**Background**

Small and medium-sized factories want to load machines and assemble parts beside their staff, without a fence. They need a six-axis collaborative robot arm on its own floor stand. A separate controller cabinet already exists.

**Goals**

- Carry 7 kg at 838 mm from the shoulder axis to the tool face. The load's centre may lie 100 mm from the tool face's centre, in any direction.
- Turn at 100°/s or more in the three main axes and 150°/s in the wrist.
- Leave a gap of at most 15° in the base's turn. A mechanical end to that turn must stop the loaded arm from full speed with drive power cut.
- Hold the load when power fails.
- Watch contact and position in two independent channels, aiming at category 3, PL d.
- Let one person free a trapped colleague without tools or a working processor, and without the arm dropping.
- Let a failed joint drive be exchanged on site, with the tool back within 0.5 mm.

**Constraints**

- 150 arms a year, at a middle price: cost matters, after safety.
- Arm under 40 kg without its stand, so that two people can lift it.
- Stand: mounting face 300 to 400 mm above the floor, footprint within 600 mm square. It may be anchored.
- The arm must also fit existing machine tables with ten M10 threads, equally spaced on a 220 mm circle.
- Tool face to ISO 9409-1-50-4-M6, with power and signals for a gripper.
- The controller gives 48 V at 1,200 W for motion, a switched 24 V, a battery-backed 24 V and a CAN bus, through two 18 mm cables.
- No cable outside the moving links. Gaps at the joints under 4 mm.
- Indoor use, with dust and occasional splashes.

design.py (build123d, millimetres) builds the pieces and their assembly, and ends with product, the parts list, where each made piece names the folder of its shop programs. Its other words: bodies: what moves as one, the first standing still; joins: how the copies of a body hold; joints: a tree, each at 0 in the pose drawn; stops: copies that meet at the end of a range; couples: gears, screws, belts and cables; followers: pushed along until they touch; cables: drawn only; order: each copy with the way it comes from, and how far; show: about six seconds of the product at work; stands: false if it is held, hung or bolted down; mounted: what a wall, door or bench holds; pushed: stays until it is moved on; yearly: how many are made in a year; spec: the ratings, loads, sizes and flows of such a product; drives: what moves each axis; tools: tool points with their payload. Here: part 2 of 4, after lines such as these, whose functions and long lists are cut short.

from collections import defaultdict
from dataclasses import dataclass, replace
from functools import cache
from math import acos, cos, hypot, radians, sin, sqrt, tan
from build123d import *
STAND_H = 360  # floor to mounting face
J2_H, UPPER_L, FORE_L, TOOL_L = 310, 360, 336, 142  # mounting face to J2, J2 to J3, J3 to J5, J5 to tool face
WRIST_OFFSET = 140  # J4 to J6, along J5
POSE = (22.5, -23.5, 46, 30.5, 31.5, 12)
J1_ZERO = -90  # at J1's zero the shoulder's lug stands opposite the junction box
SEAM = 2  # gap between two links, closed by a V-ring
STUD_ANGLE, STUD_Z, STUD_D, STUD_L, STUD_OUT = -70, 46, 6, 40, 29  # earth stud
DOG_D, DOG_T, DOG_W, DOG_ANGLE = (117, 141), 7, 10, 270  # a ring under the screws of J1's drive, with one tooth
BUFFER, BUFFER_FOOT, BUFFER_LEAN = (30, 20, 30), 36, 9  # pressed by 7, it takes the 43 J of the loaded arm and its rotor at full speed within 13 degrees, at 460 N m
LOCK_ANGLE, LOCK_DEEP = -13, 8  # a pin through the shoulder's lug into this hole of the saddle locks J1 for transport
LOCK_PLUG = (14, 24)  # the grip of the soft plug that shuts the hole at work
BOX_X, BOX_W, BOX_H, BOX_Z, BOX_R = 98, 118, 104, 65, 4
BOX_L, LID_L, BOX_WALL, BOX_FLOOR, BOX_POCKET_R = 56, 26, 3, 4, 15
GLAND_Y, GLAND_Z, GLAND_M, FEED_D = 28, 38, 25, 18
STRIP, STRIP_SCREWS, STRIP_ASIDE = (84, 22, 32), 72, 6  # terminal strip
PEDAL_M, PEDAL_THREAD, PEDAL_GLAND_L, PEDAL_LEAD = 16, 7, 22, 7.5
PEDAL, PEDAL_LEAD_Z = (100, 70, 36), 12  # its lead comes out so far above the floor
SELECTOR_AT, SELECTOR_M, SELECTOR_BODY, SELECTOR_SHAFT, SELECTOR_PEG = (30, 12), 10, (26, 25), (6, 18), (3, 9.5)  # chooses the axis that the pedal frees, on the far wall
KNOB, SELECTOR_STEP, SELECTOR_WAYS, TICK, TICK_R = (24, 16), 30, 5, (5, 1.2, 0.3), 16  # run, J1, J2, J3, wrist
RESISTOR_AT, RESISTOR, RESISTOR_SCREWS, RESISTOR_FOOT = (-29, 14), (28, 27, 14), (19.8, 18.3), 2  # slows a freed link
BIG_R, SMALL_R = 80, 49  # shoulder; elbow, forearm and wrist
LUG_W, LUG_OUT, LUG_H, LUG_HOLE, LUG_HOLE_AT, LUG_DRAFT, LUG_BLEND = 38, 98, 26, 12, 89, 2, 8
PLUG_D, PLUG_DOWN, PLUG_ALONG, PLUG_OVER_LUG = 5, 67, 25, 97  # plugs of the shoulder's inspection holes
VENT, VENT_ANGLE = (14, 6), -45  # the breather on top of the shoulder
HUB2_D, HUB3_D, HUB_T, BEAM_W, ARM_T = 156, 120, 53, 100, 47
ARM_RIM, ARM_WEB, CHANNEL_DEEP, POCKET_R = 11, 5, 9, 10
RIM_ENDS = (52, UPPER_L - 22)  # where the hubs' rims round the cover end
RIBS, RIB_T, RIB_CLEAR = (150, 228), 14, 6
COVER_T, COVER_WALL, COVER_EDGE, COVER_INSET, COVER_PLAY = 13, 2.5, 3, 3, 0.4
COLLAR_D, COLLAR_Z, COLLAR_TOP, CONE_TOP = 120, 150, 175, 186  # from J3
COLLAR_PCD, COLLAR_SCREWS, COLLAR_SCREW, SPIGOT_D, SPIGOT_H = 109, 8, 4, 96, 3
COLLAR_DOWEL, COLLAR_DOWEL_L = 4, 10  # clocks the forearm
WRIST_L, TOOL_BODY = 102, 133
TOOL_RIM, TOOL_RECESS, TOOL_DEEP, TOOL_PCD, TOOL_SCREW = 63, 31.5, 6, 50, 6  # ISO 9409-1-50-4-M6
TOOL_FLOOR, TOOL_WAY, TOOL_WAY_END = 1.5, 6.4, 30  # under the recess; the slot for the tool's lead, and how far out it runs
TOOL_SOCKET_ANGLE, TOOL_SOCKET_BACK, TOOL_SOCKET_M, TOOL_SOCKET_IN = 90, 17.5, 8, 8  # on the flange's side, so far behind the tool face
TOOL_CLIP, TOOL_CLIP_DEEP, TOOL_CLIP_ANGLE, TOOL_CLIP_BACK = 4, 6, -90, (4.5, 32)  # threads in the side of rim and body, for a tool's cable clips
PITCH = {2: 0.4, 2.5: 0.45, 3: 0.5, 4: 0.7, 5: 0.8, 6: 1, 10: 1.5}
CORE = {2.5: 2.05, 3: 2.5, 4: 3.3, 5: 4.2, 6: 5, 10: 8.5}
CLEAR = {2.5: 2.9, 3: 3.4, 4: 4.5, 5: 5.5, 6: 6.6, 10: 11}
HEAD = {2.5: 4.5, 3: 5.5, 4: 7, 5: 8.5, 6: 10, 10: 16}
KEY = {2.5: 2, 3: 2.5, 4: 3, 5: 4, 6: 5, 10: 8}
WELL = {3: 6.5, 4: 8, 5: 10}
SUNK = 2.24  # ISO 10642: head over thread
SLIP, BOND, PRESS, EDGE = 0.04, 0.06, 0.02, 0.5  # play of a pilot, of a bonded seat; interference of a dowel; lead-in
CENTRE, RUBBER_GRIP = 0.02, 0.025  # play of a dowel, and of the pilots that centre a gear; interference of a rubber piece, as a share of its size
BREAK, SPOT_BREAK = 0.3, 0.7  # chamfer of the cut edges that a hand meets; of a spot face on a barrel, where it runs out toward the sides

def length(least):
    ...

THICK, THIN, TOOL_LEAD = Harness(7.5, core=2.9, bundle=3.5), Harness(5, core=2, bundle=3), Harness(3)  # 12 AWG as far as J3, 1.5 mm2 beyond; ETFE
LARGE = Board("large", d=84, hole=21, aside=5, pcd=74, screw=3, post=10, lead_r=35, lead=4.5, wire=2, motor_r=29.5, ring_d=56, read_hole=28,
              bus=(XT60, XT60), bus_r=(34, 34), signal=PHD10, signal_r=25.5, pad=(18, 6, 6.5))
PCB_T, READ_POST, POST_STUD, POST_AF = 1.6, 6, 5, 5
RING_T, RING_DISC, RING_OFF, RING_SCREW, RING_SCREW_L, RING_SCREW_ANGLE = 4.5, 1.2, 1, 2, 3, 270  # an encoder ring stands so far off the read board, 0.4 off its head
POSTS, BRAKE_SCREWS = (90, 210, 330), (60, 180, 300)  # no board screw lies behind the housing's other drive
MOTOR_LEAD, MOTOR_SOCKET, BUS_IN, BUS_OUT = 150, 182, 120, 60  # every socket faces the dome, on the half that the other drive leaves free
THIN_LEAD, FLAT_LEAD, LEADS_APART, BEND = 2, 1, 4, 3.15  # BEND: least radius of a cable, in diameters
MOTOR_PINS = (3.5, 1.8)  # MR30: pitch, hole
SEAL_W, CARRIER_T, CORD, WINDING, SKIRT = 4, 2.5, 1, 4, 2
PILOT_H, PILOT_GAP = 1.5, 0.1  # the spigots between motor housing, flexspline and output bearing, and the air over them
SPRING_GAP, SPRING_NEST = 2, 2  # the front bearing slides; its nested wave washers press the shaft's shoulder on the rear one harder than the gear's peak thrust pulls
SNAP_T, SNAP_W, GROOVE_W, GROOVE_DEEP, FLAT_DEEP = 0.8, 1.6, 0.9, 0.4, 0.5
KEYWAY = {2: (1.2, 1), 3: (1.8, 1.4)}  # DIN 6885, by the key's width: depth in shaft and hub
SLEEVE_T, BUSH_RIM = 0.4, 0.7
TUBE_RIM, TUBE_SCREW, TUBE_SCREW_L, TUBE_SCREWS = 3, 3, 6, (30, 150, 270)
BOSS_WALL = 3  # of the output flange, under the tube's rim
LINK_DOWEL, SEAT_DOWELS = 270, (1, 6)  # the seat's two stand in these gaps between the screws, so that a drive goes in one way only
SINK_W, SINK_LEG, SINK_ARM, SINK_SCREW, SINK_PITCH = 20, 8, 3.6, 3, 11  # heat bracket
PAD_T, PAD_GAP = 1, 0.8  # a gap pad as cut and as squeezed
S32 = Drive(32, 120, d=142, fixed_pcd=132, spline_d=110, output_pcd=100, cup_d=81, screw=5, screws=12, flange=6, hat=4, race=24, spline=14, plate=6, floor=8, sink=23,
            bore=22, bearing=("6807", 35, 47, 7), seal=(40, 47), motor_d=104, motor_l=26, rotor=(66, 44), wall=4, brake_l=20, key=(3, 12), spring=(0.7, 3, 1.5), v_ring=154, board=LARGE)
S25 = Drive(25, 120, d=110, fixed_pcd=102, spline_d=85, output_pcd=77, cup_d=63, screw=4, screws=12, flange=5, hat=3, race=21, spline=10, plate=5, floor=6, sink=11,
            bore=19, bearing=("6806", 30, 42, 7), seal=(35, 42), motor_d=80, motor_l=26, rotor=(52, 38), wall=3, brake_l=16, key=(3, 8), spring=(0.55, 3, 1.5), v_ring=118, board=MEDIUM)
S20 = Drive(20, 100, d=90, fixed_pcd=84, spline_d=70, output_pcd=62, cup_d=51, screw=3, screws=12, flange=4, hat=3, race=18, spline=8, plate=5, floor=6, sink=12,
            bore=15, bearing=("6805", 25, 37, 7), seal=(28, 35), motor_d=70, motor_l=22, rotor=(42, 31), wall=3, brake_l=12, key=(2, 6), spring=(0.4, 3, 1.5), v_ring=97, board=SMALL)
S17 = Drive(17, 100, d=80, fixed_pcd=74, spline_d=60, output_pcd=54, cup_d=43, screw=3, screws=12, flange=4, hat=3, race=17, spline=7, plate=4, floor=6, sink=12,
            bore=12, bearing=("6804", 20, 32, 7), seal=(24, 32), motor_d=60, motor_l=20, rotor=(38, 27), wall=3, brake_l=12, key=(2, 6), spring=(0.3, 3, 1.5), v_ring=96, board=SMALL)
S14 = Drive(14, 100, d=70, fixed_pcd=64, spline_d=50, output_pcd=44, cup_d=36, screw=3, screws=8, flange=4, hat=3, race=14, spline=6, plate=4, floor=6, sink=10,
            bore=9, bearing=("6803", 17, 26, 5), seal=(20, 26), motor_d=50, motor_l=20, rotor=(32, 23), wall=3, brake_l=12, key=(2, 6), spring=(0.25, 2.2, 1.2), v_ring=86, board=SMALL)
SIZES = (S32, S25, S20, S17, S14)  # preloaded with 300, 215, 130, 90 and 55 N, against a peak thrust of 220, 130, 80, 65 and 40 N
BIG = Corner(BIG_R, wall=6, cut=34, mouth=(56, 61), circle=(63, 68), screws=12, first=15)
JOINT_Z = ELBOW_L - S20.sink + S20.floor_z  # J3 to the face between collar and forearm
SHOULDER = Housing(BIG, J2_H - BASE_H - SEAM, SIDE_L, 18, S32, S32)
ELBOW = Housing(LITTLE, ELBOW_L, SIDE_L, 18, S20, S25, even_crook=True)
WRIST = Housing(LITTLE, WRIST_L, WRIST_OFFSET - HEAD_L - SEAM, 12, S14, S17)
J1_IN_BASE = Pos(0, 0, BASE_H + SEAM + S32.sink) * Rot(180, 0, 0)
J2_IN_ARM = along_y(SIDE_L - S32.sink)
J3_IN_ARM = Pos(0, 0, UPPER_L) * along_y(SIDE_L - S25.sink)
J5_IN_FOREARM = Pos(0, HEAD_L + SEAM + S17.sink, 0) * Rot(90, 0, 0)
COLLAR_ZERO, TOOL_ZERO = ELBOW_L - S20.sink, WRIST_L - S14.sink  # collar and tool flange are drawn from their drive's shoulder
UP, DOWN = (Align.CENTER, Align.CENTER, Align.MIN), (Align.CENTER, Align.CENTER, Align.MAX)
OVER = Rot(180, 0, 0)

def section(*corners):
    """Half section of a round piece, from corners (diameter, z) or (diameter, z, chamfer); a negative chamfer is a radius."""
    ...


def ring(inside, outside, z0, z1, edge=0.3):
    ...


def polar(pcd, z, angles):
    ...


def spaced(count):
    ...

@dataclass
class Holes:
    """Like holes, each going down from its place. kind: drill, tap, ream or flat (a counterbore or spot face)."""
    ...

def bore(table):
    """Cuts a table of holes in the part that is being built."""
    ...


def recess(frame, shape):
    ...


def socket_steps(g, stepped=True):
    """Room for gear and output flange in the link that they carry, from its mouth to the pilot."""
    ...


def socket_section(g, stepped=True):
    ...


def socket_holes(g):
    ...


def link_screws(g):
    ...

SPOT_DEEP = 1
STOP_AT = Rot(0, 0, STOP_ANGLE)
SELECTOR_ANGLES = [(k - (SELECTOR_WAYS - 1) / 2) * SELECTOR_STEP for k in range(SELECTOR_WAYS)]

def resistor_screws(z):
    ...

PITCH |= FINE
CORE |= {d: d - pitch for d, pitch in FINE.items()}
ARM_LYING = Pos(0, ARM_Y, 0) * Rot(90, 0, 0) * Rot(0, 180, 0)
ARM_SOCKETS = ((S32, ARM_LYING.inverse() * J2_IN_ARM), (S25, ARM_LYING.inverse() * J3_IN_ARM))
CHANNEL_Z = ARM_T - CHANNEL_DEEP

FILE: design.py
def bone(d2, d3, width, blend=0):
    """Two hubs and the beam between them."""
    with BuildSketch() as outline:
        Rectangle(width, UPPER_L, align=(Align.CENTER, Align.MIN))
        Circle(d2 / 2)
        with Locations((0, UPPER_L)):
            Circle(d3 / 2)
        if blend:
            fillet([v for v in outline.vertices() if abs(abs(v.X) - width / 2) < 0.01], blend)
    return outline.sketch


def arm_outline():
    return bone(HUB2_D, HUB3_D, BEAM_W, POCKET_R)  # the mill's radius between hub and beam


def cover_seat():
    """The cover lies on the beam, and is sunk into the hubs."""
    with BuildSketch() as seat:
        Circle(HUB2_D / 2 - COVER_INSET + COVER_PLAY)
        with Locations((0, UPPER_L)):
            Circle(HUB3_D / 2 - COVER_INSET + COVER_PLAY)
        with Locations((0, RIM_ENDS[0])):
            Rectangle(HUB2_D, RIM_ENDS[1] - RIM_ENDS[0], align=(Align.CENTER, Align.MIN))
    return seat.sketch


def channel_outline():
    return bone(HUB2_D - 2 * (ARM_RIM + COVER_INSET), HUB3_D - 2 * (ARM_RIM + COVER_INSET), BEAM_W - 2 * ARM_RIM)


def arm_pockets():
    ends = [S32.d / 2 + RIB_CLEAR, *(y + s * RIB_T / 2 for y in RIBS for s in (-1, 1)), UPPER_L - S25.d / 2 - RIB_CLEAR]
    with BuildSketch() as pockets:
        for y0, y1 in zip(ends[::2], ends[1::2]):
            with Locations((0, (y0 + y1) / 2)):
                RectangleRounded(BEAM_W - 2 * ARM_RIM, y1 - y0, POCKET_R)
    return pockets.sketch


def cover_screws(z):
    edge = ARM_RIM / 2 + 1
    low = polar(HUB2_D - 2 * (COVER_INSET + edge), z, (-135, -90, -45, 0, 180))
    high = [Pos(0, UPPER_L) * at for at in polar(HUB3_D - 2 * (COVER_INSET + edge), z, (0, 60, 120, 180))]
    return low + high + [Pos(s * (BEAM_W / 2 - edge), y, z) for y in (85, 190, 295) for s in (-1, 1)]


CLIP_X = 11


def clip_places():
    return [Pos(CLIP_X, y, CHANNEL_Z) for y in RIBS]


def upper_arm_holes():
    return [*(h.moved(seat) for g, seat in ARM_SOCKETS for h in socket_holes(g)),
            Holes("tap", 3, 8, cover_screws(ARM_T), blind=True), Holes("tap", 4, 9, clip_places(), blind=True)]


@cache
def make_upper_arm():
    with BuildPart() as arm:
        extrude(arm_outline(), HUB_T)
        chamfer(arm.edges().group_by(Axis.Z)[0], 1)
        extrude(Plane.XY.offset(ARM_T) * cover_seat(), HUB_T, mode=Mode.SUBTRACT)
        extrude(Plane.XY.offset(CHANNEL_Z) * channel_outline(), CHANNEL_DEEP, mode=Mode.SUBTRACT)
        extrude(Plane.XY.offset(ARM_WEB) * arm_pockets(), ARM_T, mode=Mode.SUBTRACT)
        for g, seat in ARM_SOCKETS:
            recess(seat, socket_section(g, stepped=False))
        bore(upper_arm_holes())
    return arm.part


COVER_SEAT = 4


def cover_outline():
    return bone(HUB2_D - 2 * COVER_INSET, HUB3_D - 2 * COVER_INSET, BEAM_W, POCKET_R + COVER_INSET)


def cover_holes():
    return [Holes("flat", WELL[3], COVER_T - COVER_SEAT, cover_screws(COVER_T)).broken(), Holes("drill", CLEAR[3], COVER_T, cover_screws(COVER_T))]


@cache
def make_side_cover():
    with BuildPart() as cover:
        extrude(cover_outline(), COVER_T)
        fillet(cover.edges().group_by(Axis.Z)[-1], COVER_EDGE)
        chamfer(cover.edges().group_by(Axis.Z)[0], BREAK)
        extrude(channel_outline(), COVER_T - COVER_WALL, mode=Mode.SUBTRACT)
        bore(cover_holes())
    return cover.part


# ---------------------------------------------------------------- roll collar and tool flange
COLLAR_WELL = 4.5


def roll_collar_section():
    g, step = S20, COLLAR_Z - COLLAR_ZERO
    spigot, inside = SPIGOT_D - SLIP, SPIGOT_D - 10
    return section((2 * SMALL_R, g.sink + SEAM, EDGE), *socket_steps(g), (g.boss_d, g.floor_z), (inside, g.floor_z), (inside, g.floor_z + SPIGOT_H), (spigot, g.floor_z + SPIGOT_H, EDGE),
                   (spigot, g.floor_z), (COLLAR_D, g.floor_z, EDGE), (COLLAR_D, step, 1), (2 * SMALL_R, step))


def collar_screws(depth=0):
    return [at * OVER for at in polar(COLLAR_PCD, COLLAR_Z - COLLAR_ZERO + depth, spaced(COLLAR_SCREWS))]


def roll_collar_holes():
    return [*socket_holes(S20), Holes("flat", WELL[COLLAR_SCREW], COLLAR_WELL, collar_screws()), Holes("drill", CLEAR[COLLAR_SCREW], JOINT_Z - COLLAR_Z, collar_screws()),
            Holes("ream", COLLAR_DOWEL - PRESS, COLLAR_DOWEL_L / 2, polar(COLLAR_PCD, S20.floor_z, [0]), blind=True)]


@cache
def make_roll_collar():
    with BuildPart() as collar:
        revolve(roll_collar_section(), Axis.Z)
        bore(roll_collar_holes())
    return collar.part


TOOL_FACE = TOOL_L - TOOL_ZERO
TOOL_CEILING = TOOL_FACE - TOOL_DEEP - TOOL_FLOOR
TOOL_SOCKET_AT = Rot(0, 0, TOOL_SOCKET_ANGLE) * Pos(SMALL_R - SPOT_DEEP, 0, TOOL_FACE - TOOL_SOCKET_BACK) * Rot(0, 90, 0)


def tool_flange_section():
    g, body = S14, TOOL_BODY - TOOL_ZERO
    return section((2 * SMALL_R, g.sink + SEAM, EDGE), *socket_steps(g), (g.boss_d, TOOL_CEILING), (0, TOOL_CEILING), (0, TOOL_FACE - TOOL_DEEP), (TOOL_RECESS, TOOL_FACE - TOOL_DEEP),
                   (TOOL_RECESS, TOOL_FACE, EDGE), (TOOL_RIM - SLIP, TOOL_FACE, EDGE), (TOOL_RIM - SLIP, body), (2 * SMALL_R, body, 1.5))


def tool_way():
    """The slot that takes the tool's lead from the axis out to its socket."""
    with BuildSketch() as slot, PolarLocations(TOOL_WAY_END / 2, 1, TOOL_SOCKET_ANGLE):
        SlotOverall(TOOL_WAY_END, TOOL_WAY)
    return slot.sketch


def tool_socket_holes():
    return [Holes("flat", 13, SPOT_DEEP, [TOOL_SOCKET_AT * Pos(0, 0, SPOT_DEEP)]).broken(SPOT_BREAK), Holes("drill", CORE[TOOL_SOCKET_M], SMALL_R - TOOL_WAY_END + 2, [TOOL_SOCKET_AT], blind=True),
            Holes("tap", TOOL_SOCKET_M, TOOL_SOCKET_IN + 1, [TOOL_SOCKET_AT], blind=True)]


def tool_clip_holes():
    side = lambda r, back: Rot(0, 0, TOOL_CLIP_ANGLE) * Pos(r, 0, TOOL_FACE - back) * Rot(0, 90, 0)
    return [Holes("tap", TOOL_CLIP, TOOL_CLIP_DEEP, [side(r, back)], blind=True).broken() for r, back in zip((TOOL_RIM / 2, SMALL_R), TOOL_CLIP_BACK)]


def tool_flange_holes():
    g = S14
    screws = polar(g.output_pcd, TOOL_FACE, spaced(g.screws))
    dowel = socket_holes(g)[1]
    return [Holes("flat", 6, TOOL_FACE - g.floor_z, screws).broken(), Holes("drill", CLEAR[g.screw], TOOL_FACE - g.output_z, screws),
            Holes("tap", TOOL_SCREW, 10, polar(TOOL_PCD, TOOL_FACE, spaced(4)), blind=True).broken(), Holes("ream", TOOL_SCREW, 7, polar(TOOL_PCD, TOOL_FACE, [0]), blind=True).broken(),
            Holes("ream", dowel.d, g.floor, dowel.at, blind=True)]


@cache
def make_tool_flange():
    with BuildPart() as flange:
        revolve(tool_flange_section(), Axis.Z)
        extrude(tool_way(), TOOL_CEILING, mode=Mode.SUBTRACT)
        bore(tool_flange_holes() + tool_socket_holes() + tool_clip_holes())
    return flange.part


# ---------------------------------------------------------------- made pieces of a drive
def motor_housing_section(g):
    outside, carrier_z, groove_z = g.bearing[2] + CENTRE, g.face_z - CARRIER_T, g.face_z + PILOT_GAP - 0.75 * CORD
    groove, pilot, stop = g.carrier_d + 2.8 * CORD, g.d - SLIP, WINDING - g.motor_l
    lip = g.bearing[2] - 3.5
    return section((outside, g.back_z, EDGE), (g.housing_d, g.back_z, EDGE), (g.housing_d, 0), (pilot, 0, EDGE), (pilot, g.flange, 0.3), (g.spigot_d, g.flange), (g.spigot_d, g.face_z, 0.3),
                   (groove, g.face_z), (groove, groove_z), (g.carrier_d, groove_z, 0.2), (g.carrier_d, carrier_z),
                   (g.motor_d + BOND, carrier_z, 0.3), (g.motor_d + BOND, stop), (g.motor_d - 2, stop), (g.motor_d - 2, g.rear_z),
                   (lip, g.rear_z, 0.3), (lip, g.lip_z), (outside, g.lip_z))


def motor_housing_holes(g):
    """Those of the flange, and those of the back."""
    b = g.board
    front = lambda angles: polar(g.fixed_pcd, g.flange, angles)
    back = lambda pcd, angles: [at * OVER for at in polar(pcd, g.back_z, angles)]
    sink = [Holes("tap", SINK_SCREW, sink_screw(g) - sink_height(g) + 0.7, sink_screws(g, g.back_z), blind=True)] if b.pad else []
    return ([Holes("drill", CLEAR[g.screw], g.flange, front(spaced(g.screws))), Holes("tap", g.hold, g.flange, front(g.holds)), Holes("ream", g.dowel - PRESS, g.flange, front(g.seat_dowels))],
            [Holes("tap", b.screw, g.brake_screw - g.brake_l + 2 * PITCH[b.screw] - 0.2, back(b.pcd, BRAKE_SCREWS), blind=True),
             Holes("drill", b.lead_hole, g.rear_z - g.back_z + 0.5, back(2 * b.lead_r, [MOTOR_LEAD])), *sink])


@cache
def make_motor_housing(g):
    with BuildPart() as housing:
        revolve(motor_housing_section(g), Axis.Z)
        for table in motor_housing_holes(g):
            bore(table)
    return housing.part


def seal_carrier_section(g):
    land, outside = g.seal
    rim, back, top = g.carrier_d - BOND, g.face_z - CARRIER_T, g.face_z + SEAL_W
    return section((land + 2, back), (rim, back, EDGE), (rim, g.face_z, 0.2), (outside + 4, g.face_z), (outside + 4, top, 0.3), (outside, top, EDGE), (outside, g.face_z), (land + 2, g.face_z))


@cache
def make_seal_carrier(g):
    with BuildPart() as carrier:
        revolve(seal_carrier_section(g), Axis.Z)
    return carrier.part


def shaft_ends(g):
    return g.ring_z, g.front_z + 2


def motor_shaft_section(g, stock=0):
    """stock: left on the two journals and the seal's land for grinding."""
    (rear, front), seat, journal = shaft_ends(g), g.rotor[1] - BOND, g.journal + 0.01 + 2 * stock
    inside, abut, land, step = g.tube_d + 1, g.journal + 2.6, g.seal[0] + 2 * stock, g.back_z - EDGE
    return section((inside, rear), (g.tail, rear, 0.3), (g.tail, step), (journal, step, 0.3), (journal, g.lip_z), (abut, g.lip_z), (abut, WINDING - g.motor_l),
                   (seat, WINDING - g.motor_l, EDGE), (seat, -WINDING), (g.rotor[1] + 2, -WINDING), (g.rotor[1] + 2, -1), (land, -1, -EDGE), (land, g.hub_z, EDGE),
                   (journal, g.hub_z), (journal, front, 0.3), (inside, front))


def snap_grooves(g):
    """Where the grooves begin: behind the rear bearing, and before the front one."""
    return g.bearing_z - GROOVE_W, g.front_z


def tail_outline(g, play=0):
    """The shaft's tail has four flats, on which the brake's disc slides."""
    with BuildSketch() as outline:
        Circle((g.tail + play) / 2)
        Rectangle(g.tail - 2 * FLAT_DEEP + play, g.tail - 2 * FLAT_DEEP + play, mode=Mode.INTERSECT)
    return outline.sketch


def key_outline(g):
    wide, long = g.key
    with BuildSketch() as outline:
        SlotOverall(long, wide)
    return outline.sketch


@cache
def make_motor_shaft(g):
    with BuildPart() as shaft:
        revolve(motor_shaft_section(g), Axis.Z)
        for z in snap_grooves(g):
            revolve(section((g.journal - 2 * GROOVE_DEEP, z), (g.journal + 1, z), (g.journal + 1, z + GROOVE_W), (g.journal - 2 * GROOVE_DEEP, z + GROOVE_W)), Axis.Z, mode=Mode.SUBTRACT)
        with Locations((0, 0, g.ring_z)), PolarLocations(g.tail / 2 - FLAT_DEEP, 4):
            Box(1, g.tail, g.back_z - EDGE - g.ring_z, align=(Align.MIN, Align.CENTER, Align.MIN), mode=Mode.SUBTRACT)
        extrude(g.key_at * key_outline(g), g.key[0], mode=Mode.SUBTRACT)
    return shaft.part


def output_flange_section(g):
    outside, stop, skirt, wall = g.bearing[2], g.front_z + SPRING_GAP, g.spline_d + CENTRE, g.boss_z - BOSS_WALL
    return section((skirt, g.plate_z - SKIRT, 0.3), (g.plate_d, g.plate_z - SKIRT, 0.3), (g.plate_d, g.output_z, EDGE), (g.boss_d - SLIP, g.output_z), (g.boss_d - SLIP, g.boss_z, EDGE),
                   (g.tube_d, g.boss_z, EDGE), (g.tube_d, wall, 0.3), (outside - 3.5, wall), (outside - 3.5, stop),
                   (outside, stop), (outside, g.plate_z, EDGE), (skirt, g.plate_z))


def tube_screws(g, z):
    return polar(g.tube_d + 7, z, TUBE_SCREWS)


PLATE_SCREWS, SUNK_DEEP = (0, 180), 0.1


def output_flange_holes(g):
    at = lambda angles: polar(g.output_pcd, g.output_z, angles)
    return [Holes("drill", CLEAR[g.screw], g.plate, at(spaced(g.screws))), Holes("drill", CLEAR[g.screw], g.plate, at(PLATE_SCREWS), sunk=SUNK * g.screw + 2 * SUNK_DEEP),
            Holes("ream", g.dowel - PRESS, g.plate, at([LINK_DOWEL])), Holes("tap", TUBE_SCREW, BOSS_WALL, tube_screws(g, g.boss_z))]


@cache
def make_output_flange(g):
    with BuildPart() as flange:
        revolve(output_flange_section(g), Axis.Z)
        bore(output_flange_holes(g))
    return flange.part


def cable_tube_section(g):
    """Its flange is screwed to the output flange, which sets it square and turns it."""
    tube, rim = g.tube_d - BOND, g.tube_rim
    return section((g.bore, g.tube_z, 0.4), (tube, g.tube_z, 0.4), (tube, g.boss_z), (rim, g.boss_z, 0.2), (rim, g.mouth_z, 0.3), (g.bore, g.mouth_z, 0.4))


def cable_tube_holes(g):
    return [Holes("drill", CLEAR[TUBE_SCREW], TUBE_RIM, tube_screws(g, g.mouth_z), sunk=SUNK * TUBE_SCREW + 2 * SUNK_DEEP)]


@cache
def make_cable_tube(g):
    with BuildPart() as tube:
        revolve(cable_tube_section(g), Axis.Z)
        bore(cable_tube_holes(g))
        if g is S14:
            extrude(Plane.XY.offset(g.mouth_z) * tool_way(), -TUBE_RIM - EDGE, mode=Mode.SUBTRACT)
    return tube.part


def tube_bush_section(g):
    """Carries the tube's rear end in the read board, and centres the board on it; its rim lies between board and output ring."""
    seat, rim = g.board.read_hole - BOND, g.board.read_hole + 3
    return section((g.tube_d, -BUSH_RIM), (rim, -BUSH_RIM), (rim, 0), (seat, 0), (seat, PCB_T + EDGE, 0.3), (g.tube_d, PCB_T + EDGE, 0.3))


@cache
def make_tube_bush(g):
    with BuildPart() as bush:
        revolve(tube_bush_section(g), Axis.Z)
    return bush.part


def notch(at, wide):
    """A way for leads, from a place out through the rim; at's x points outward."""
    with BuildSketch() as outline, Locations(at * Pos(-wide / 2, 0)):
        RectangleRounded(8 * wide, wide, min(wide / 2 - 0.1, 2), align=(Align.MIN, Align.CENTER))
    return outline.sketch


TURNED = Rot(0, 180, 0)  # a driver board's top looks away from the motor


def driver_outline(b):
    """As seen from the motor."""
    with BuildSketch() as outline:
        Circle(b.d / 2)
        with Locations((0, b.aside)):
            Circle(b.hole / 2, mode=Mode.SUBTRACT)
        add(notch(b.motor_lead, b.lead + 2), mode=Mode.SUBTRACT)
        add(notch(b.encoder_lead * Pos(0, -LEADS_APART / 2), LEADS_APART + 3), mode=Mode.SUBTRACT)
    return outline.sketch


@cache
def make_driver_board(b, sockets=2):
    with BuildPart() as board:
        with BuildSketch():
            add(mirror(driver_outline(b), Plane.YZ, mode=Mode.PRIVATE))
            with Locations(*polar(b.pcd, 0, POSTS)):
                Circle(b.screw / 2 + 0.1, mode=Mode.SUBTRACT)
            with Locations(*polar(2 * b.motor_r, 0, [180 - MOTOR_SOCKET])), GridLocations(0, MOTOR_PINS[0], 1, 3):
                Circle(MOTOR_PINS[1] / 2, mode=Mode.SUBTRACT)
            for plug, place in zip(b.bus[:sockets], b.bus_sockets):
                with Locations(*[(TURNED * place * pin).position for pin in plug.pins]):
                    Circle(plug.hole / 2, mode=Mode.SUBTRACT)
        extrude(amount=PCB_T, dir=(0, 0, 1))
    return board.part


SINK_AT = Rot(0, 0, MOTOR_SOCKET)


def sink_height(g):
    return g.back_z - g.board_z - SINK_ARM


def sink_screw(g):
    return length(sink_height(g) + 4)


def sink_screws(g, z, frame=SINK_AT):
    return [frame * Pos(g.board.d / 2 + 1 + SINK_LEG / 2, s * SINK_PITCH / 2, z) * OVER for s in (-1, 1)]


def pad_rows(b):
    return [b.motor_r + s * b.pad[2] for s in (-1, 1)]


def heat_bracket_holes(g):
    return [Holes("drill", CLEAR[SINK_SCREW], sink_height(g), sink_screws(g, g.board_z + SINK_ARM, Location()))]


@cache
def make_heat_bracket(g):
    """Stands on the motor housing beside the brake, and reaches under the driver's two rows of transistors."""
    b = g.board
    leg, tip, top = b.d / 2 + 1, pad_rows(b)[0] - b.pad[1] / 2, g.board_z + SINK_ARM
    with BuildPart() as bracket:
        with BuildSketch(Plane.XZ):
            Polygon((tip, top), (leg + SINK_LEG, top), (leg + SINK_LEG, g.back_z), (leg, g.back_z), (leg, top + SINK_ARM), (tip, top + SINK_ARM), align=None)
            with Locations(*[(r, top) for r in pad_rows(b)]):
                Rectangle(b.pad[1], SINK_ARM - PAD_GAP, align=(Align.CENTER, Align.MAX))
        extrude(amount=SINK_W / 2, both=True)
        bore(heat_bracket_holes(g))
    return bracket.part


# ---------------------------------------------------------------- bought pieces of a drive
def through(d, pcd, z0, z1, angles):
    return [Holes("flat", d, z1 - z0, polar(pcd, z1, angles))]


def spline_screws(g):
    return [*spaced(g.screws), *PLATE_SCREWS]


RACE_THREAD = 12
CUP_WALL = 0.6


@cache
def make_flexspline(g):
    """Its flange takes the motor housing's spigot behind, and centres the output bearing before."""
    inside, web, floor, top = g.cup_d - 2 * CUP_WALL, g.face_z + 0.5, g.face_z + PILOT_GAP, g.race_z + PILOT_H
    with BuildPart() as flexspline:
        revolve(section((g.carrier_d, floor), (g.spigot_d + CENTRE, floor), (g.spigot_d + CENTRE, g.flange, 0.2), (g.d - PRESS, g.flange, 0.3), (g.d - PRESS, g.race_z),
                        (g.spigot_d, g.race_z), (g.spigot_d, top, 0.3), (g.spigot_d - 3, top), (g.spigot_d - 3, g.race_z), (g.carrier_d, g.race_z), (g.carrier_d, web + CUP_WALL),
                        (g.cup_d, web + CUP_WALL), (g.cup_d, g.spline_z), (g.cup_d + 1, g.spline_z), (g.cup_d + 1, g.plate_z - 0.5), (inside, g.plate_z - 0.5), (inside, web), (g.carrier_d, web)), Axis.Z)
        bore(through(CLEAR[g.screw], g.fixed_pcd, g.flange, g.race_z, spaced(g.screws)) + through(CLEAR[g.hold], g.fixed_pcd, g.flange, g.race_z, g.holds))
    return flexspline.part


@cache
def make_circular_spline(g):
    with BuildPart() as spline:
        revolve(ring(g.cup_d + 1.2, g.spline_d, g.spline_z, g.plate_z), Axis.Z)
        bore(through(CLEAR[g.screw], g.output_pcd, g.spline_z, g.plate_z, spline_screws(g)))
    return spline.part


@cache
def make_wave_generator(g):
    hub, rim, inside = g.journal + 2.6, g.cup_d - 2 * CUP_WALL - 0.1, g.journal + 0.03
    with BuildPart() as generator:
        revolve(section((inside, g.hub_z, 0.4), (hub + 2, g.hub_z), (hub + 2, g.spline_z), (rim, g.spline_z, 0.3), (rim, g.plate_z - 0.5, 0.3), (hub, g.plate_z - 0.5), (hub, g.plate_z), (inside, g.plate_z, 0.3)), Axis.Z)
        with Locations((0, 0, g.hub_z)):
            Box(g.journal / 2 + KEYWAY[g.key[0]][1], g.key[0], g.plate_z - g.hub_z, align=(Align.MIN, Align.CENTER, Align.MIN), mode=Mode.SUBTRACT)
    return generator.part


@cache
def make_key(wide, long):
    with BuildPart() as key:
        with BuildSketch():
            SlotOverall(long, wide)
        extrude(amount=wide)
    return key.part


def raceway(g, gap):
    """Where the two rings of the crossed roller bearing meet, from the rear to the front."""
    split_d, middle = g.spline_d + 4 + gap, g.race_z + g.race / 2
    return [(split_d, middle - 1.8), (split_d + 3.6, middle), (split_d, middle + 1.8)]


@cache
def make_outer_race(g):
    way, seat, floor = raceway(g, 0.1), g.spigot_d + CENTRE, g.race_z + PILOT_H + PILOT_GAP
    with BuildPart() as outer:
        revolve(section((g.d - PRESS, g.heads_z, 0.3), (g.d - PRESS, g.race_z, 0.3), (seat, g.race_z, 0.2), (seat, floor), (way[0][0], floor), *way, (way[0][0], g.heads_z)), Axis.Z)
        bore(through(CLEAR[g.screw], g.fixed_pcd, g.race_z, g.heads_z, spaced(g.screws)))
        bore(through(CLEAR[g.hold], g.fixed_pcd, g.race_z, g.heads_z, g.holds) + through(HEAD[g.hold] + 0.5, g.fixed_pcd, g.hold_z, g.heads_z, g.holds))
    return outer.part


@cache
def make_inner_race(g):
    """Its rim centres the circular spline, which centres the output flange."""
    way, inside, seat, top = raceway(g, 0), g.cup_d + 2.4, g.spline_d + CENTRE, g.spline_z + SKIRT
    with BuildPart() as inner:
        revolve(section((inside, g.spline_z), (inside, g.race_z + 1), (way[0][0], g.race_z + 1), *way, (way[0][0], top, 0.3), (seat, top, 0.3), (seat, g.spline_z)), Axis.Z)
        bore(through(g.screw, g.output_pcd, g.spline_z - RACE_THREAD, g.spline_z, spline_screws(g)))
    return inner.part


SLOTS, POLES = 18, 16


@cache
def make_stator(g):
    inside, yoke = g.rotor[0] + 1, g.motor_d - 6
    with BuildPart() as stator:
        revolve(ring(inside, g.motor_d, WINDING - g.motor_l, -WINDING, 0.4), Axis.Z)
        with BuildSketch(Plane.XY.offset(-g.motor_l)):
            with Locations(*polar(inside + 1, 0, [MOTOR_LEAD + 360 * k / SLOTS for k in range(SLOTS)])):
                Rectangle((yoke - inside) / 2, inside * 2.8 / SLOTS, align=(Align.MIN, Align.CENTER))
        extrude(amount=g.motor_l)
    return stator.part


@cache
def make_rotor(g):
    outside, inside = g.rotor
    with BuildPart() as rotor:
        revolve(ring(inside, outside, WINDING - g.motor_l, -WINDING, 0.4), Axis.Z)
        with PolarLocations(outside / 2, POLES):
            Box(4, 1, 2 * g.motor_l, mode=Mode.SUBTRACT)
    return rotor.part


@cache
def make_bearing_ring(g, outer):
    _, inside, outside, width = g.bearing
    split_d, face = inside + 0.32 * (outside - inside) + 0.1 * outer, outside if outer else inside
    track = [(split_d, 0.3 * width), (split_d + 0.4 * width, width / 2), (split_d, 0.7 * width)]  # the row of balls
    with BuildPart() as bearing:
        revolve(section((face, width, 0.3), (face, 0, 0.3), (split_d, 0), *track, (split_d, width)), Axis.Z)
    return bearing.part


WAVES, WAVE_IN = 3, 0.2


@cache
def make_preload_spring(g):
    """One wave washer of a nest, as pressed; the nest is drawn 0.2 into the outer ring that it pushes."""
    (thick, wide, _), outside = g.spring, g.bearing[2] / 2 - 0.3
    rise = g.spring_h + WAVE_IN - thick
    edge = lambda r, z: Edge.make_spline([at.position + (0, 0, z + rise * (1 + cos(radians(WAVES * a))) / 2) for a in range(0, 360, 15) for at in polar(2 * r, 0, [a])], periodic=True)
    edges = [edge(outside - wide, 0), edge(outside, 0), edge(outside, thick), edge(outside - wide, thick)]
    with BuildPart() as spring:
        add(Solid(Shell([Face.make_surface_from_curves(a, b) for a, b in zip(edges, edges[1:] + edges[:1])])).fix())
    return spring.part


@cache
def make_snap_ring(g):
    inside = g.journal - 2 * GROOVE_DEEP
    with BuildPart() as snap:
        with BuildSketch():
            Circle(inside / 2 + SNAP_W)
            Circle(inside / 2, mode=Mode.SUBTRACT)
            Rectangle(inside, 3, align=(Align.MAX, Align.CENTER), mode=Mode.SUBTRACT)
        extrude(amount=SNAP_T)
    return snap.part


@cache
def make_shaft_seal(g):
    land, outside = g.seal
    with BuildPart() as seal:
        revolve(section((land + 1.5, 0), (outside + 0.25, 0, 0.4), (outside + 0.25, SEAL_W), (outside - 2, SEAL_W), (outside - 2, 1.2), (land + 2.4, 1.2),
                        (land + 1.6, SEAL_W - 0.5), (land - 0.3, SEAL_W - 1)), Axis.Z)
    return seal.part


@cache
def make_o_ring(g):
    with BuildPart() as o_ring:
        Torus((g.carrier_d + CORD) / 2, CORD / 2)
    return o_ring.part


@cache
def make_v_ring(g):
    """It lies against the housing, and its lip runs on the next link. Its bore is 2.5 % under the output bearing, and is drawn as stretched"""
    inside, lip = g.d - PRESS, g.v_ring - 0.6
    with BuildPart() as v_ring:
        revolve(section((inside, 0), (g.v_ring, 0), (g.v_ring, 0.8), (g.d + 2, 0.8), (lip, SEAM - 0.6), (lip, SEAM + 0.35), (inside, SEAM - 0.7)), Axis.Z)
    return v_ring.part


@cache
def make_lead_sleeve(b):
    """Guards the motor's lead through the rear wall and the brake."""
    with BuildPart() as sleeve:
        Cylinder((1 + RUBBER_GRIP) * b.lead_hole / 2, max(g.rear_z - g.brake_z for g in SIZES if g.board is b), align=DOWN)
        Hole(b.lead / 2)
    return sleeve.part


def brake_disc(g):
    """Diameters of hub and friction disc, and the disc's two faces."""
    return g.journal + 4, 2 * g.board.lead_r - g.board.lead - 4, g.back_z - 2, g.back_z - 4


@cache
def make_brake_body(g):
    """The motor's lead lies in an open notch, so that the brake comes off without cutting it."""
    b, (hub, disc, front, rear), spigot = g.board, brake_disc(g), g.bearing[2] - SLIP
    with BuildPart() as body:
        revolve(section((hub + 1, g.bearing_z), (spigot, g.bearing_z, 0.3), (spigot, g.back_z), (b.d, g.back_z, EDGE), (b.d, g.brake_z, EDGE), (hub + 1, g.brake_z), (hub + 1, rear - 0.1),
                        (disc + 1, rear - 0.1), (disc + 1, front + 0.1), (hub + 1, front + 0.1)), Axis.Z)
        extrude(Plane.XY.offset(g.brake_z) * notch(b.motor_lead, b.lead + 1.5), g.brake_l, mode=Mode.SUBTRACT)
        bore(through(CLEAR[b.screw], b.pcd, g.brake_z, g.back_z, BRAKE_SCREWS))
        bore([Holes("flat", b.screw, POST_STUD + 2, [at * OVER for at in polar(b.pcd, g.brake_z, POSTS)])])
    return body.part


@cache
def make_brake_disc(g):
    """It floats on the shaft's flats, and finds its own place between armature and counter plate."""
    hub, disc, front, rear = brake_disc(g)
    with BuildPart() as rotor:
        revolve(section((0, front + 1), (hub, front + 1), (hub, front), (disc, front), (disc, rear), (hub, rear), (hub, rear - 3), (0, rear - 3)), Axis.Z)
        extrude(Plane.XY.offset(g.brake_z) * tail_outline(g, BOND), g.brake_l, mode=Mode.SUBTRACT)
    return rotor.part


def ring_bore(g, output):
    return g.tube_d if output else g.tail + BOND


def ring_screw(r):
    """The head of an encoder ring's set screw, whose tip lies at radius r."""
    return Rot(0, 0, RING_SCREW_ANGLE) * Pos(r + RING_SCREW_L, 0, (RING_DISC + RING_T) / 2) * Rot(0, 90, 0)


@cache
def make_encoder_ring(g, output):
    """A magnet track on a steel hub with a set screw, on the motor shaft or on the cable tube."""
    inside, d = ring_bore(g, output), g.board.ring_d
    hub = inside + 2 * RING_SCREW_L
    with BuildPart() as track:
        revolve(section((inside, 0, 0.3), (d, 0), (d, RING_DISC), (hub, RING_DISC), (hub, RING_T), (inside, RING_T, 0.3)), Axis.Z)
        bore([Holes("flat", RING_SCREW, RING_SCREW_L + 1, [ring_screw(inside / 2)])])
    return track.part

@cache
def make_read_board(b):
    with BuildPart() as board:
        with BuildSketch():
            Circle(b.d / 2)
            Circle(b.read_hole / 2, mode=Mode.SUBTRACT)
            with Locations(*polar(b.pcd, 0, POSTS)):
                Circle(CLEAR[b.screw] / 2, mode=Mode.SUBTRACT)
            add(notch(b.motor_lead, b.lead + 2), mode=Mode.SUBTRACT)
            add(notch(b.brake_lead, 3), mode=Mode.SUBTRACT)
        extrude(amount=PCB_T)
        with Locations(*polar(b.ring_d - 5, PCB_T / 2, [180])):
            Box(4, 5, PCB_T + 1.2)  # the two read heads
    return board.part


@cache
def make_gap_pad(b):
    with BuildPart() as pad:
        Box(b.pad[1], b.pad[0], PAD_T)
    return pad.part


@cache
def make_post(d, long):
    with BuildPart() as post:
        with BuildSketch():
            RegularPolygon(POST_AF / 2, 6, major_radius=False, rotation=30)
        extrude(amount=long)
        Cylinder(d / 2, POST_STUD, align=DOWN)
        bore([Holes("flat", d, long - 1.5, [Pos(0, 0, long)])])
    return post.part


@cache
def make_lead_plug(long, wide, high):
    """A keyed plug in its upright socket, the two drawn as one"""
    with BuildPart() as plug:
        Box(wide, long, 0.6 * high, align=UP)
        Box(wide - 1, long - 1, high, align=UP)
        with Locations((wide / 2 - 0.5, 0, 0)):
            Box(1, long / 3, high, align=UP)
    return plug.part


def plug_nose(p, play):
    with BuildSketch() as nose:
        Rectangle(p.wide - 1.4 + play, p.long - 1.4 + play)
        chamfer(nose.vertices().group_by(Axis.Y)[0], p.wide / 5)  # the key
    return nose.sketch


@cache
def make_socket(p):
    with BuildPart() as socket:
        Box(p.wide, p.long, p.high, align=UP)
        extrude(Plane.XY.offset(p.high / 2 - 1) * plug_nose(p, 0), p.high, mode=Mode.SUBTRACT)
    return socket.part


@cache
def make_plug(p):
    with BuildPart() as plug:
        extrude(Plane.XY.offset(p.high / 2) * plug_nose(p, PRESS), p.high / 2)
        with Locations((0, 0, p.high)):
            Box(p.wide, p.long, p.top - p.high, align=UP)
    return plug.part


# ---------------------------------------------------------------- other bought pieces
def hexagon(across, z0, z1, mode=Mode.ADD):
    extrude(Plane.XY.offset(z0) * Face(Wire.make_polygon([at.position for at in polar(across / cos(radians(30)), 0, range(0, 360, 60))])), z1 - z0, mode=mode)


@cache
def make_cap_screw(d, long):
    with BuildPart() as screw:
        revolve(section((0, -long), (d, -long, 0.12 * d), (d, 0), (HEAD[d], 0), (HEAD[d], d, 0.1 * d), (0, d)), Axis.Z)
        hexagon(KEY[d], 0.45 * d, d, Mode.SUBTRACT)
    return screw.part


@cache
def make_sunk_screw(d, long):
    with BuildPart() as screw:
        revolve(section((0, -long), (d, -long, 0.1 * d), (d, (1 - SUNK) * d / 2), (SUNK * d, 0), (0, 0)), Axis.Z)
        hexagon(KEY[d] - 0.5, -0.44 * d, 0, Mode.SUBTRACT)
    return screw.part


@cache
def make_button_screw(d, long):
    with BuildPart() as screw:
        revolve(section((0, -long), (d, -long, 0.12 * d), (d, 0), (1.9 * d, 0), (1.9 * d, 0.08 * d), (1.6 * d, 0.32 * d), (0.9 * d, 0.55 * d), (0, 0.55 * d)), Axis.Z)
        hexagon(KEY[d] - 0.5, 0.2 * d, d, Mode.SUBTRACT)
    return screw.part


@cache
def make_set_screw(d, long):
    with BuildPart() as screw:
        revolve(section((0, -long), (d, -long, 0.12 * d), (d, 0), (0, 0)), Axis.Z)
        hexagon(d / 2, -0.4 * d, 0, Mode.SUBTRACT)
    return screw.part


@cache
def make_dowel(d, long):
    with BuildPart() as dowel:
        revolve(section((0, 0), (d, 0, 0.1 * d), (d, long, 0.1 * d), (0, long)), Axis.Z)
    return dowel.part


@cache
def make_earth_stud():
    with BuildPart() as stud:
        revolve(section((0, -STUD_L), (STUD_D, -STUD_L, 0.6), (STUD_D, 0), (0, 0)), Axis.Z)
    return stud.part


WASHER = {6: (6.4, 1.6), 10: (10.5, 2)}  # ISO 7089: bore and thickness
NUT = {6: (10, 5.2), 10: (16, 5)}  # ISO 4032 and, for the selector, ISO 4035: across the flats, and thickness


@cache
def make_washer(d):
    hole, thick = WASHER[d]
    with BuildPart() as washer:
        Cylinder(d, thick, align=UP)
        Hole(hole / 2)
    return washer.part


@cache
def make_nut(d):
    across, thick = NUT[d]
    with BuildPart() as nut:
        hexagon(across, 0, thick)
        revolve(section((d, 0), (1.16 * across, 0, 0.07 * across), (1.16 * across, thick, 0.07 * across), (d, thick)), Axis.Z, mode=Mode.INTERSECT)
    return nut.part


@cache
def make_lock_plug():
    (d, high), shank = LOCK_PLUG, (1 + RUBBER_GRIP) * LUG_HOLE
    with BuildPart() as plug:
        revolve(section((0, 1 - LOCK_DEEP), (shank, 1 - LOCK_DEEP, 1), (shank, 0), (d, 0), (d, high, -3), (0, high)), Axis.Z)
    return plug.part


@cache
def make_vent():
    d, high = VENT
    with BuildPart() as vent:
        revolve(section((0, -BIG.wall), (PLUG_D, -BIG.wall, EDGE), (PLUG_D, 0), (d, 0), (d, high, -2), (0, high)), Axis.Z)
    return vent.part


@cache
def make_stop_buffer():
    with BuildPart() as buffer:
        Box(*BUFFER)
    return buffer.part


GLAND_THREAD, GLAND_L = 8, 30


@cache
def make_gland():
    with BuildPart() as gland:
        revolve(section((0, -GLAND_THREAD), (GLAND_M, -GLAND_THREAD, 1), (GLAND_M, 10), (28, 10), (28, GLAND_L, -4), (0, GLAND_L)), Axis.Z)
        hexagon(30, 0, 5)
        hexagon(30, 10, 21)
        Hole(FEED_D / 2)
    return gland.part


@cache
def make_terminal_strip():
    long, wide, high = STRIP
    with BuildPart() as strip:
        Box(long, wide, 4, align=UP)
        Box(long - 20, wide, high, align=UP)
        with Locations((0, 0, high)), GridLocations(8, 0, 7, 1):
            Box(1.5, wide, 3, align=DOWN, mode=Mode.SUBTRACT)
        with Locations((0, 4)), GridLocations(STRIP_SCREWS, 0, 2, 1):
            Hole(CLEAR[3] / 2)
    return strip.part


@cache
def make_pedal_gland():
    with BuildPart() as gland:
        revolve(section((0, -PEDAL_THREAD), (PEDAL_M, -PEDAL_THREAD, 0.7), (PEDAL_M, 7), (18, 7), (18, PEDAL_GLAND_L, -3), (0, PEDAL_GLAND_L)), Axis.Z)
        hexagon(20, 0, 5)
        hexagon(20, 7, 15)
        Hole(PEDAL_LEAD / 2)
    return gland.part


@cache
def make_release_pedal():
    """Its lead comes out of the high end."""
    long, wide, high = PEDAL
    with BuildPart() as pedal:
        with BuildSketch(Plane.YZ):
            Polygon((-long / 2, 0), (long / 2, 0), (long / 2, high), (-long / 2, high / 2), align=None)
        extrude(amount=wide / 2, both=True)
        fillet(pedal.edges().filter_by(Axis.X), 3)
    return pedal.part


SELECTOR_BUSH = NUT[SELECTOR_M][1] + 1
SELECTOR_TAGS = -BOX_WALL - SELECTOR_BODY[1]


@cache
def make_axis_selector():
    """Its gasket seals the wall round bush and peg. Shaft and body are drawn as one, set to run"""
    (d, _), (shaft, long) = SELECTOR_BODY, SELECTOR_SHAFT
    with BuildPart() as selector:
        revolve(section((0, SELECTOR_TAGS), (d, SELECTOR_TAGS, 1), (d, -BOX_WALL), (SELECTOR_M, -BOX_WALL), (SELECTOR_M, SELECTOR_BUSH, EDGE), (shaft, SELECTOR_BUSH), (shaft, long, EDGE), (0, long)), Axis.Z)
        with Locations((-SELECTOR_PEG[1], 0, -BOX_WALL)):
            Cylinder(SELECTOR_PEG[0] / 2, BOX_WALL - EDGE, align=UP)
        with Locations(Rot(0, 0, SELECTOR_ANGLES[0]) * Pos(1 - shaft / 2, 0, SELECTOR_BUSH + 1)):
            Box(1, shaft, long, align=(Align.MAX, Align.CENTER, Align.MIN), mode=Mode.SUBTRACT)
    return selector.part


@cache
def make_selector_knob():
    """Its skirt covers the nut, and its bar points at a tick."""
    (d, high), (shaft, long), skirt = KNOB, SELECTOR_SHAFT, SELECTOR_BUSH + 1
    with BuildPart() as knob:
        revolve(section((d - 4, 1), (d, 1), (d, skirt + 3, -1.5), (0, skirt + 3), (0, skirt), (d - 4, skirt)), Axis.Z)
        with BuildSketch(Plane.XY.offset(skirt + 3)):
            Polygon((2 - d / 2, -shaft), (d / 2 - 6, -shaft), (d / 2 - 1.5, 0), (d / 2 - 6, shaft), (2 - d / 2, shaft), align=None)
        extrude(amount=high - 6)
        with BuildSketch(Plane.XY.offset(skirt)):
            Circle((shaft - 2 * PRESS) / 2)
            split(bisect_by=Plane.YZ.offset(1 - shaft / 2))
        extrude(amount=long - skirt, mode=Mode.SUBTRACT)
    return knob.part


RESISTOR_TAG = 8


@cache
def make_resistor():
    wide, long, high = RESISTOR
    with BuildPart() as resistor:
        Box(wide, long, RESISTOR_FOOT, align=UP)
        Box(high - 1, long, high, align=UP)
        with Locations((0, 0, high / 2)):
            Box(3, long + 2 * RESISTOR_TAG, 2)
        bore([Holes("drill", CLEAR[3], RESISTOR_FOOT, resistor_screws(RESISTOR_FOOT))])
    return resistor.part


CLIP_T = 1
CLIP_H = THICK.d / 2 + CLIP_T


@cache
def make_cable_clip():
    with BuildPart() as clip:
        with BuildSketch(Plane.XZ):
            with Locations((-CLIP_X, 0)):
                Rectangle(CLIP_X + 5, 2 * CLIP_T, align=(Align.MIN, Align.MIN))
            with Locations((-CLIP_X, CLIP_H)):
                Circle(CLIP_H + 0.001)
                Circle(THICK.d / 2, mode=Mode.SUBTRACT)
        extrude(amount=5, both=True)
        Hole(CLEAR[4] / 2)
    return clip.part


@cache
def make_grommet(hole):
    shank = (1 + RUBBER_GRIP) * hole
    with BuildPart() as grommet:
        revolve(section((hole - 2.4, -5, 0.3), (shank, -5, 0.6), (shank, 0), (hole + 4, 0), (hole + 4, 1.5, EDGE), (hole - 2.4, 1.5, -1)), Axis.Z)
    return grommet.part


@cache
def make_relief_bush(hole, wall, cable):
    """A slit bush that grips the harness in the box's floor or in a driver board, so that twist and weight stay off the terminals. The slit is not drawn"""
    shank, grip = (1 + RUBBER_GRIP) * hole, cable - 0.3
    with BuildPart() as bush:
        revolve(section((grip, -wall - 1, 0.3), (shank, -wall - 1, 0.6), (shank, 0), (hole + 4, 0), (hole + 4, 1.5, EDGE), (grip, 1.5, -1.5)), Axis.Z)
    return bush.part


@cache
def make_tool_socket():
    """M8, eight poles."""
    with BuildPart() as socket:
        revolve(section((0, -TOOL_SOCKET_IN), (TOOL_SOCKET_M, -TOOL_SOCKET_IN, EDGE), (TOOL_SOCKET_M, 0), (0, 0)), Axis.Z)
        hexagon(10, 0, 5)
        with Locations((0, 0, 5)):
            Hole(3.5, 4.5)
    return socket.part


FEED_PLUG = (80, 66, 44)


@cache
def make_feed_plug():
    """The hood of the plug that goes into the controller."""
    with BuildPart() as hood:
        Box(*FEED_PLUG, align=UP)
        fillet(hood.edges().filter_by(Axis.X), 6)
    return hood.part


# ---------------------------------------------------------------- where each copy stands, what it moves with, and how it goes in
PLACES, BODIES, JOINS, SCREWS, DOWELS = defaultdict(list), defaultdict(list), [], {}, {}
X, Y, Z = (1, 0, 0), (0, 1, 0), (0, 0, 1)


def copies(piece, body, frame, places=(Location(),)):
    first = len(PLACES[piece])
    PLACES[piece] += [frame * at for at in places]
    names = [f"{piece}-{first + k + 1}" for k in range(len(places))]
    BODIES[body] += names
    return names


def screws(standard, d, long, body, frame, places, kind=None):
    kind = kind or {"ISO4762": "Cap screw", "ISO10642": "Sunk screw", "ISO7380": "Button screw", "ISO4026": "Set screw"}[standard]
    SCREWS[name := f"{kind} M{d}x{long}"] = f"{standard} M{d}x{long}"
    return copies(name, body, frame, places)


def dowels(d, long, into, body, frame, places):
    """Pressed into a piece."""
    DOWELS[name := f"Dowel {d}x{long}"] = f"ISO2338 {d}x{long}"
    join("press", names := copies(name, body, frame, places), into)
    return names


def join(how, a, b):
    JOINS.extend([one, b[0], how] for one in a)


def point(frame, at=(0, 0, 0)):
    return [round(v, 3) for v in (frame * Pos(at)).position]


def way(frame, along=Z):
    return [round(v, 6) for v in ((frame * Pos(along)).position - frame.position).normalized()]


def put(names, frame=None, travel=0):
    """Comes in along the frame's z: from above, or from below if travel is negative."""
    return {"put": names, "from": way(frame, (0, 0, travel)), "travel": abs(travel)} if travel else {"put": names}


def move(frame, by):
    return [round(v, 3) for v in (frame * Pos(by)).position - frame.position]


def round_corner(names, *moves):
    return {"put": names, "path": list(moves)}


def from_the_side(names, frame, places, lift):
    """Screws beside a link: each is brought in from the side, and then down into its hole."""
    return [round_corner([name], move(frame * at, (0, 0, lift)), move(frame * at, (150, 0, 0))) for name, at in zip(names, places)]


def group(name, steps, frame=None, travel=0):
    return [{"group": name, "steps": steps}, put(["@" + name], frame, travel)]


MOUNT = Pos(0, 0, STAND_H)
AT_SHOULDER = MOUNT * Rot(0, 0, J1_ZERO + POSE[0]) * Pos(0, 0, J2_H)
AT_ARM = AT_SHOULDER * Rot(0, POSE[1], 0)
AT_J3 = AT_ARM * Pos(0, 0, UPPER_L) * Rot(0, POSE[2], 0)
AT_ELBOW = AT_J3 * Rot(0, 180, 0)
AT_COLLAR = AT_J3 * Rot(0, 0, POSE[3]) * Pos(0, 0, COLLAR_ZERO)
AT_FOREARM = AT_J3 * Rot(0, 0, POSE[3]) * Pos(0, 0, FORE_L)
AT_J6 = AT_FOREARM * Pos(0, WRIST_OFFSET, 0) * Rot(0, POSE[4], 0)
AT_WRIST = AT_J6 * OVER
AT_TOOL = AT_J6 * Rot(0, 0, POSE[5]) * Pos(0, 0, TOOL_ZERO)
AT_BOX = MOUNT * Plane((BOX_X, 0, BOX_Z), x_dir=Y, z_dir=X).location
AT_LID = AT_BOX * Pos(0, 0, BOX_L)
AT_BEAM = AT_ARM * ARM_LYING
AT_STOP = MOUNT * STOP_AT


class Axle:
    """One axis with all its pieces. The drive stands in the housing at fixed; its output is screwed to the link at output."""

    def __init__(self, name, g, housing, fixed, link, output, axis, harness, rated, peak, speed, dog=False):
        self.name, self.g, self.housing, self.fixed, self.link, self.output, self.harness = name, g, housing, fixed, link, output, harness
        self.axis, self.rating, self.rotor = axis, {"rated": rated, "peak": peak, "speed": speed}, f"{name} rotor"
        b, code, far, last = g.board, g.bearing[0], 160, link == "tool flange"
        still = lambda piece, places=(Location(),): copies(piece, housing, fixed, places)
        spins = lambda piece, places=(Location(),): copies(piece, self.rotor, fixed, places)
        turns = lambda piece, places=(Location(),): copies(piece, link, output, places)
        front, rear = lambda names: put(names, fixed, far), lambda names: put(names, fixed, -far)
        at = lambda z: [Pos(0, 0, z)]
        back = lambda z, angles: [place * OVER for place in polar(b.pcd, z, angles)]
        self.on_top = on_top = lambda place: Pos(0, 0, g.board_z - PCB_T) * place * OVER

        # motor; the stator is bonded with epoxy, rotor, seal carrier and rear bearing with a retaining compound
        case, self.stator = still(f"Motor housing {g.size}"), still(f"Stator {g.size}")
        shaft, self.magnets = spins(f"Motor shaft {g.size}"), spins(f"Rotor {g.size}")
        rear_bearing = spins(f"Bearing {code} inner", at(g.bearing_z)) + still(f"Bearing {code} outer", at(g.bearing_z))
        snaps = spins(f"Snap ring {g.journal}", at(g.bearing_z - SNAP_T) + at(g.front_z))
        carrier, seal = still(f"Seal carrier {g.size}"), still(f"Shaft seal {g.size}", at(g.face_z))
        key, sleeve = spins("Key {}x{}".format(*g.key), [g.key_at]), still(f"Lead sleeve {b.name}", polar(2 * b.lead_r, g.rear_z, [MOTOR_LEAD]))
        join("glue", self.stator, case), join("glue", self.magnets, shaft), join("glue", carrier, case), join("glue", rear_bearing[1:], case)
        join("press", rear_bearing[:1], shaft), join("snap", snaps, shaft), join("press", seal, carrier), join("press", sleeve, case)
        steps = [put(case), rear(dowels(g.dowel, g.seat_dowel, case, housing, fixed, polar(g.fixed_pcd, g.flange - g.seat_dowel, g.seat_dowels))), rear(sleeve), front(self.stator),
                 *group(f"{name} shaft", [put(shaft), rear(self.magnets), put(key, fixed * g.key_at, 10)], fixed, far), rear(rear_bearing), rear(snaps[:1]),
                 *group(f"{name} seal", [put(carrier), front(seal)], fixed, far), front(still(f"O ring {g.size}", at(g.face_z + PILOT_GAP - 0.375 * CORD)))]

        # gear and output, screwed together before any gap is set; liquid gasket on the gear's faces, the shaft seal, the O-ring and the sealed bearings keep the grease in
        self.flexspline, self.spline, self.generator = still(f"Flexspline {g.size}"), turns(f"Circular spline {g.size}"), spins(f"Wave generator {g.size}")
        race = still(f"Output bearing {g.size} outer") + turns(f"Output bearing {g.size} inner")
        flange, tube = turns(f"Output flange {g.size}"), turns(f"Cable tube {g.size}")
        front_bearing = spins(f"Bearing {code} inner", at(g.plate_z)) + turns(f"Bearing {code} outer", at(g.plate_z))
        dowel = dowels(g.dowel, g.link_dowel, flange, link, output, polar(g.output_pcd, g.plate_z, [LINK_DOWEL]))
        grommet = [] if last else turns(f"Grommet {g.bore}", at(g.mouth_z))
        join("press", front_bearing[:1], shaft), join("press", grommet, tube)
        steps += [front(self.flexspline), front(race), front(screws("ISO4762", g.hold, g.hold_screw, housing, fixed, polar(g.fixed_pcd, g.hold_z, g.holds))),
                  front(self.spline), front(self.generator), front(front_bearing), front(snaps[1:]),
                  *(front(turns(f"Preload spring {g.size}", at(g.front_z - WAVE_IN + k * g.spring[0]))) for k in range(SPRING_NEST)),
                  *group(f"{name} output", [put(flange), front(dowel)], fixed, far),
                  front(screws("ISO10642", g.screw, g.plate_screw, link, output, polar(g.output_pcd, g.output_z - SUNK_DEEP, PLATE_SCREWS))),
                  front(tube), front(screws("ISO10642", TUBE_SCREW, TUBE_SCREW_L, link, output, tube_screws(g, g.mouth_z - SUNK_DEEP))), *[front(grommet)] * len(grommet)]

        # brake and encoders; each ring is set on a feeler gauge and locked by its screw, so all of this comes off again
        motor_ring, output_ring = Pos(0, 0, g.ring_z), Pos(0, 0, g.read_z - RING_OFF) * OVER
        lock = lambda body, ring, r: put(screws("ISO4026", RING_SCREW, RING_SCREW_L, body, ring, [ring_screw(r)]), ring * ring_screw(r), 40)
        steps += [rear(still(f"Brake body {g.size}") + spins(f"Brake disc {g.size}")), rear(screws("ISO4762", b.screw, g.brake_screw, housing, fixed, back(g.brake_z, BRAKE_SCREWS))),
                  rear(spins(f"Motor encoder ring {g.size}", [motor_ring])), lock(self.rotor, fixed * motor_ring, g.tail / 2 - FLAT_DEEP),
                  rear(still(f"Post M{b.screw}x{READ_POST}", back(g.brake_z, POSTS))), rear(still(f"Encoder read board {b.name}", at(g.read_z))), rear(still(f"Tube bush {g.size}", at(g.read_z))),
                  rear(turns(f"Output encoder ring {g.size}", [output_ring])), lock(link, output * output_ring, (g.tube_d - BOND) / 2),
                  rear(still(f"Post M{b.screw}x{b.post}", back(g.read_z, POSTS)))]
        if b.pad:
            bracket, pads = still(f"Heat bracket {b.name}", [SINK_AT]), still(f"Gap pad {b.name}", [SINK_AT * Pos(r, 0, g.board_z + PAD_GAP / 2) for r in pad_rows(b)])
            join("glue", pads, bracket)
            steps += [rear(bracket), rear(screws("ISO4762", SINK_SCREW, sink_screw(g), housing, fixed, sink_screws(g, g.board_z + SINK_ARM))), rear(pads)]

        # driver; J6's has the tool's supply and signals in place of the onward sockets
        board = still(f"Driver board {'tool' if last else b.name}", [Pos(0, 0, g.board_z) * TURNED])
        self.eye, self.tool_plug = on_top(Pos(0, b.aside)), on_top(b.bus_sockets[1])
        self.ports = [[(b.signal, on_top(signal)), (power, on_top(place))] for power, place, signal in zip(b.bus[:2 - last], b.bus_sockets, b.signal_sockets)]
        sockets, self.plugs = ([name for port in self.ports for plug, place in port for name in still(plug.name.format(part), [place])] for part in ("socket", "plug"))
        leads = [("Motor plug", on_top(b.motor_socket)), ("Brake plug", on_top(b.brake_socket)), ("Encoder plug", on_top(b.encoder_socket))] + [("Tool plug", self.tool_plug)] * last
        leads, bush = [name for piece, place in leads for name in still(piece, [place])], still(f"Harness bush {b.hole}x{harness.d}", [self.eye])
        join("solder", sockets + leads, board), join("press", bush, board)
        for plug, socket in zip(self.plugs, sockets):
            join("press", [plug], [socket])  # the sprung contacts and the friction locks are not drawn
        steps += [*group(f"{name} driver", [put(board), rear(sockets + leads + bush)], fixed, -far), rear(screws("ISO4762", b.screw, 6, housing, fixed, back(g.board_z - PCB_T, POSTS)))]

        # into its housing, and onto its link; the driver keeps the encoder's reading from dowel to dowel, taken on the bench, and so any drive brings the joint's zero with it, near enough for the touch-up that ends every exchange
        heads = g.heads_z + DOG_T * dog
        self.install = [*group(f"{name} drive", steps, fixed, far + 40), *([put(still("Stop dog"), fixed, 80)] if dog else []),
                        put(screws("ISO4762", g.screw, length(heads + 1.5 * g.screw), housing, fixed, polar(g.fixed_pcd, heads, spaced(g.screws))), fixed, 80),
                        put(still(f"V ring {g.size}", at(g.sink)), fixed, 80)]
        self.fasten = put(screws("ISO4762", g.screw, g.link_screw, link, output, link_screws(g)), output, far)

    def plug_in(self, seat):
        """The harness plugs go in through the corner's opening."""
        return [round_corner(self.plugs[k::2], move(self.fixed, (0, 0, -35 if self.g.board is LARGE else lift)), move(seat, (0, 0, 120))) for k, lift in ((0, -20), (1, -10))]


J1 = Axle("J1", S32, "shoulder", AT_SHOULDER * SHOULDER.leg_seat, "base", MOUNT * J1_IN_BASE, Z, THICK, 130, 330, 120, dog=True)
J2 = Axle("J2", S32, "shoulder", AT_SHOULDER * SHOULDER.side_seat, "upper arm", AT_ARM * J2_IN_ARM, way(AT_ARM, Y), THICK, 160, 350, 120)
J3 = Axle("J3", S25, "elbow", AT_ELBOW * ELBOW.side_seat, "upper arm", AT_ARM * J3_IN_ARM, way(AT_ARM, Y), THICK, 70, 165, 120)
J4 = Axle("J4", S20, "elbow", AT_ELBOW * ELBOW.leg_seat, "forearm", AT_COLLAR, way(AT_COLLAR), THIN, 30, 80, 180)
J5 = Axle("J5", S17, "wrist", AT_WRIST * WRIST.side_seat, "forearm", AT_FOREARM * J5_IN_FOREARM, way(AT_FOREARM, Y), THIN, 25, 54, 180)
J6 = Axle("J6", S14, "wrist", AT_WRIST * WRIST.leg_seat, "tool flange", AT_TOOL, way(AT_TOOL), TOOL_LEAD, 10, 28, 180)
AXLES, LINKS = (J1, J2, J3, J4, J5, J6), ("base", "shoulder", "upper arm", "elbow", "forearm", "wrist", "tool flange")
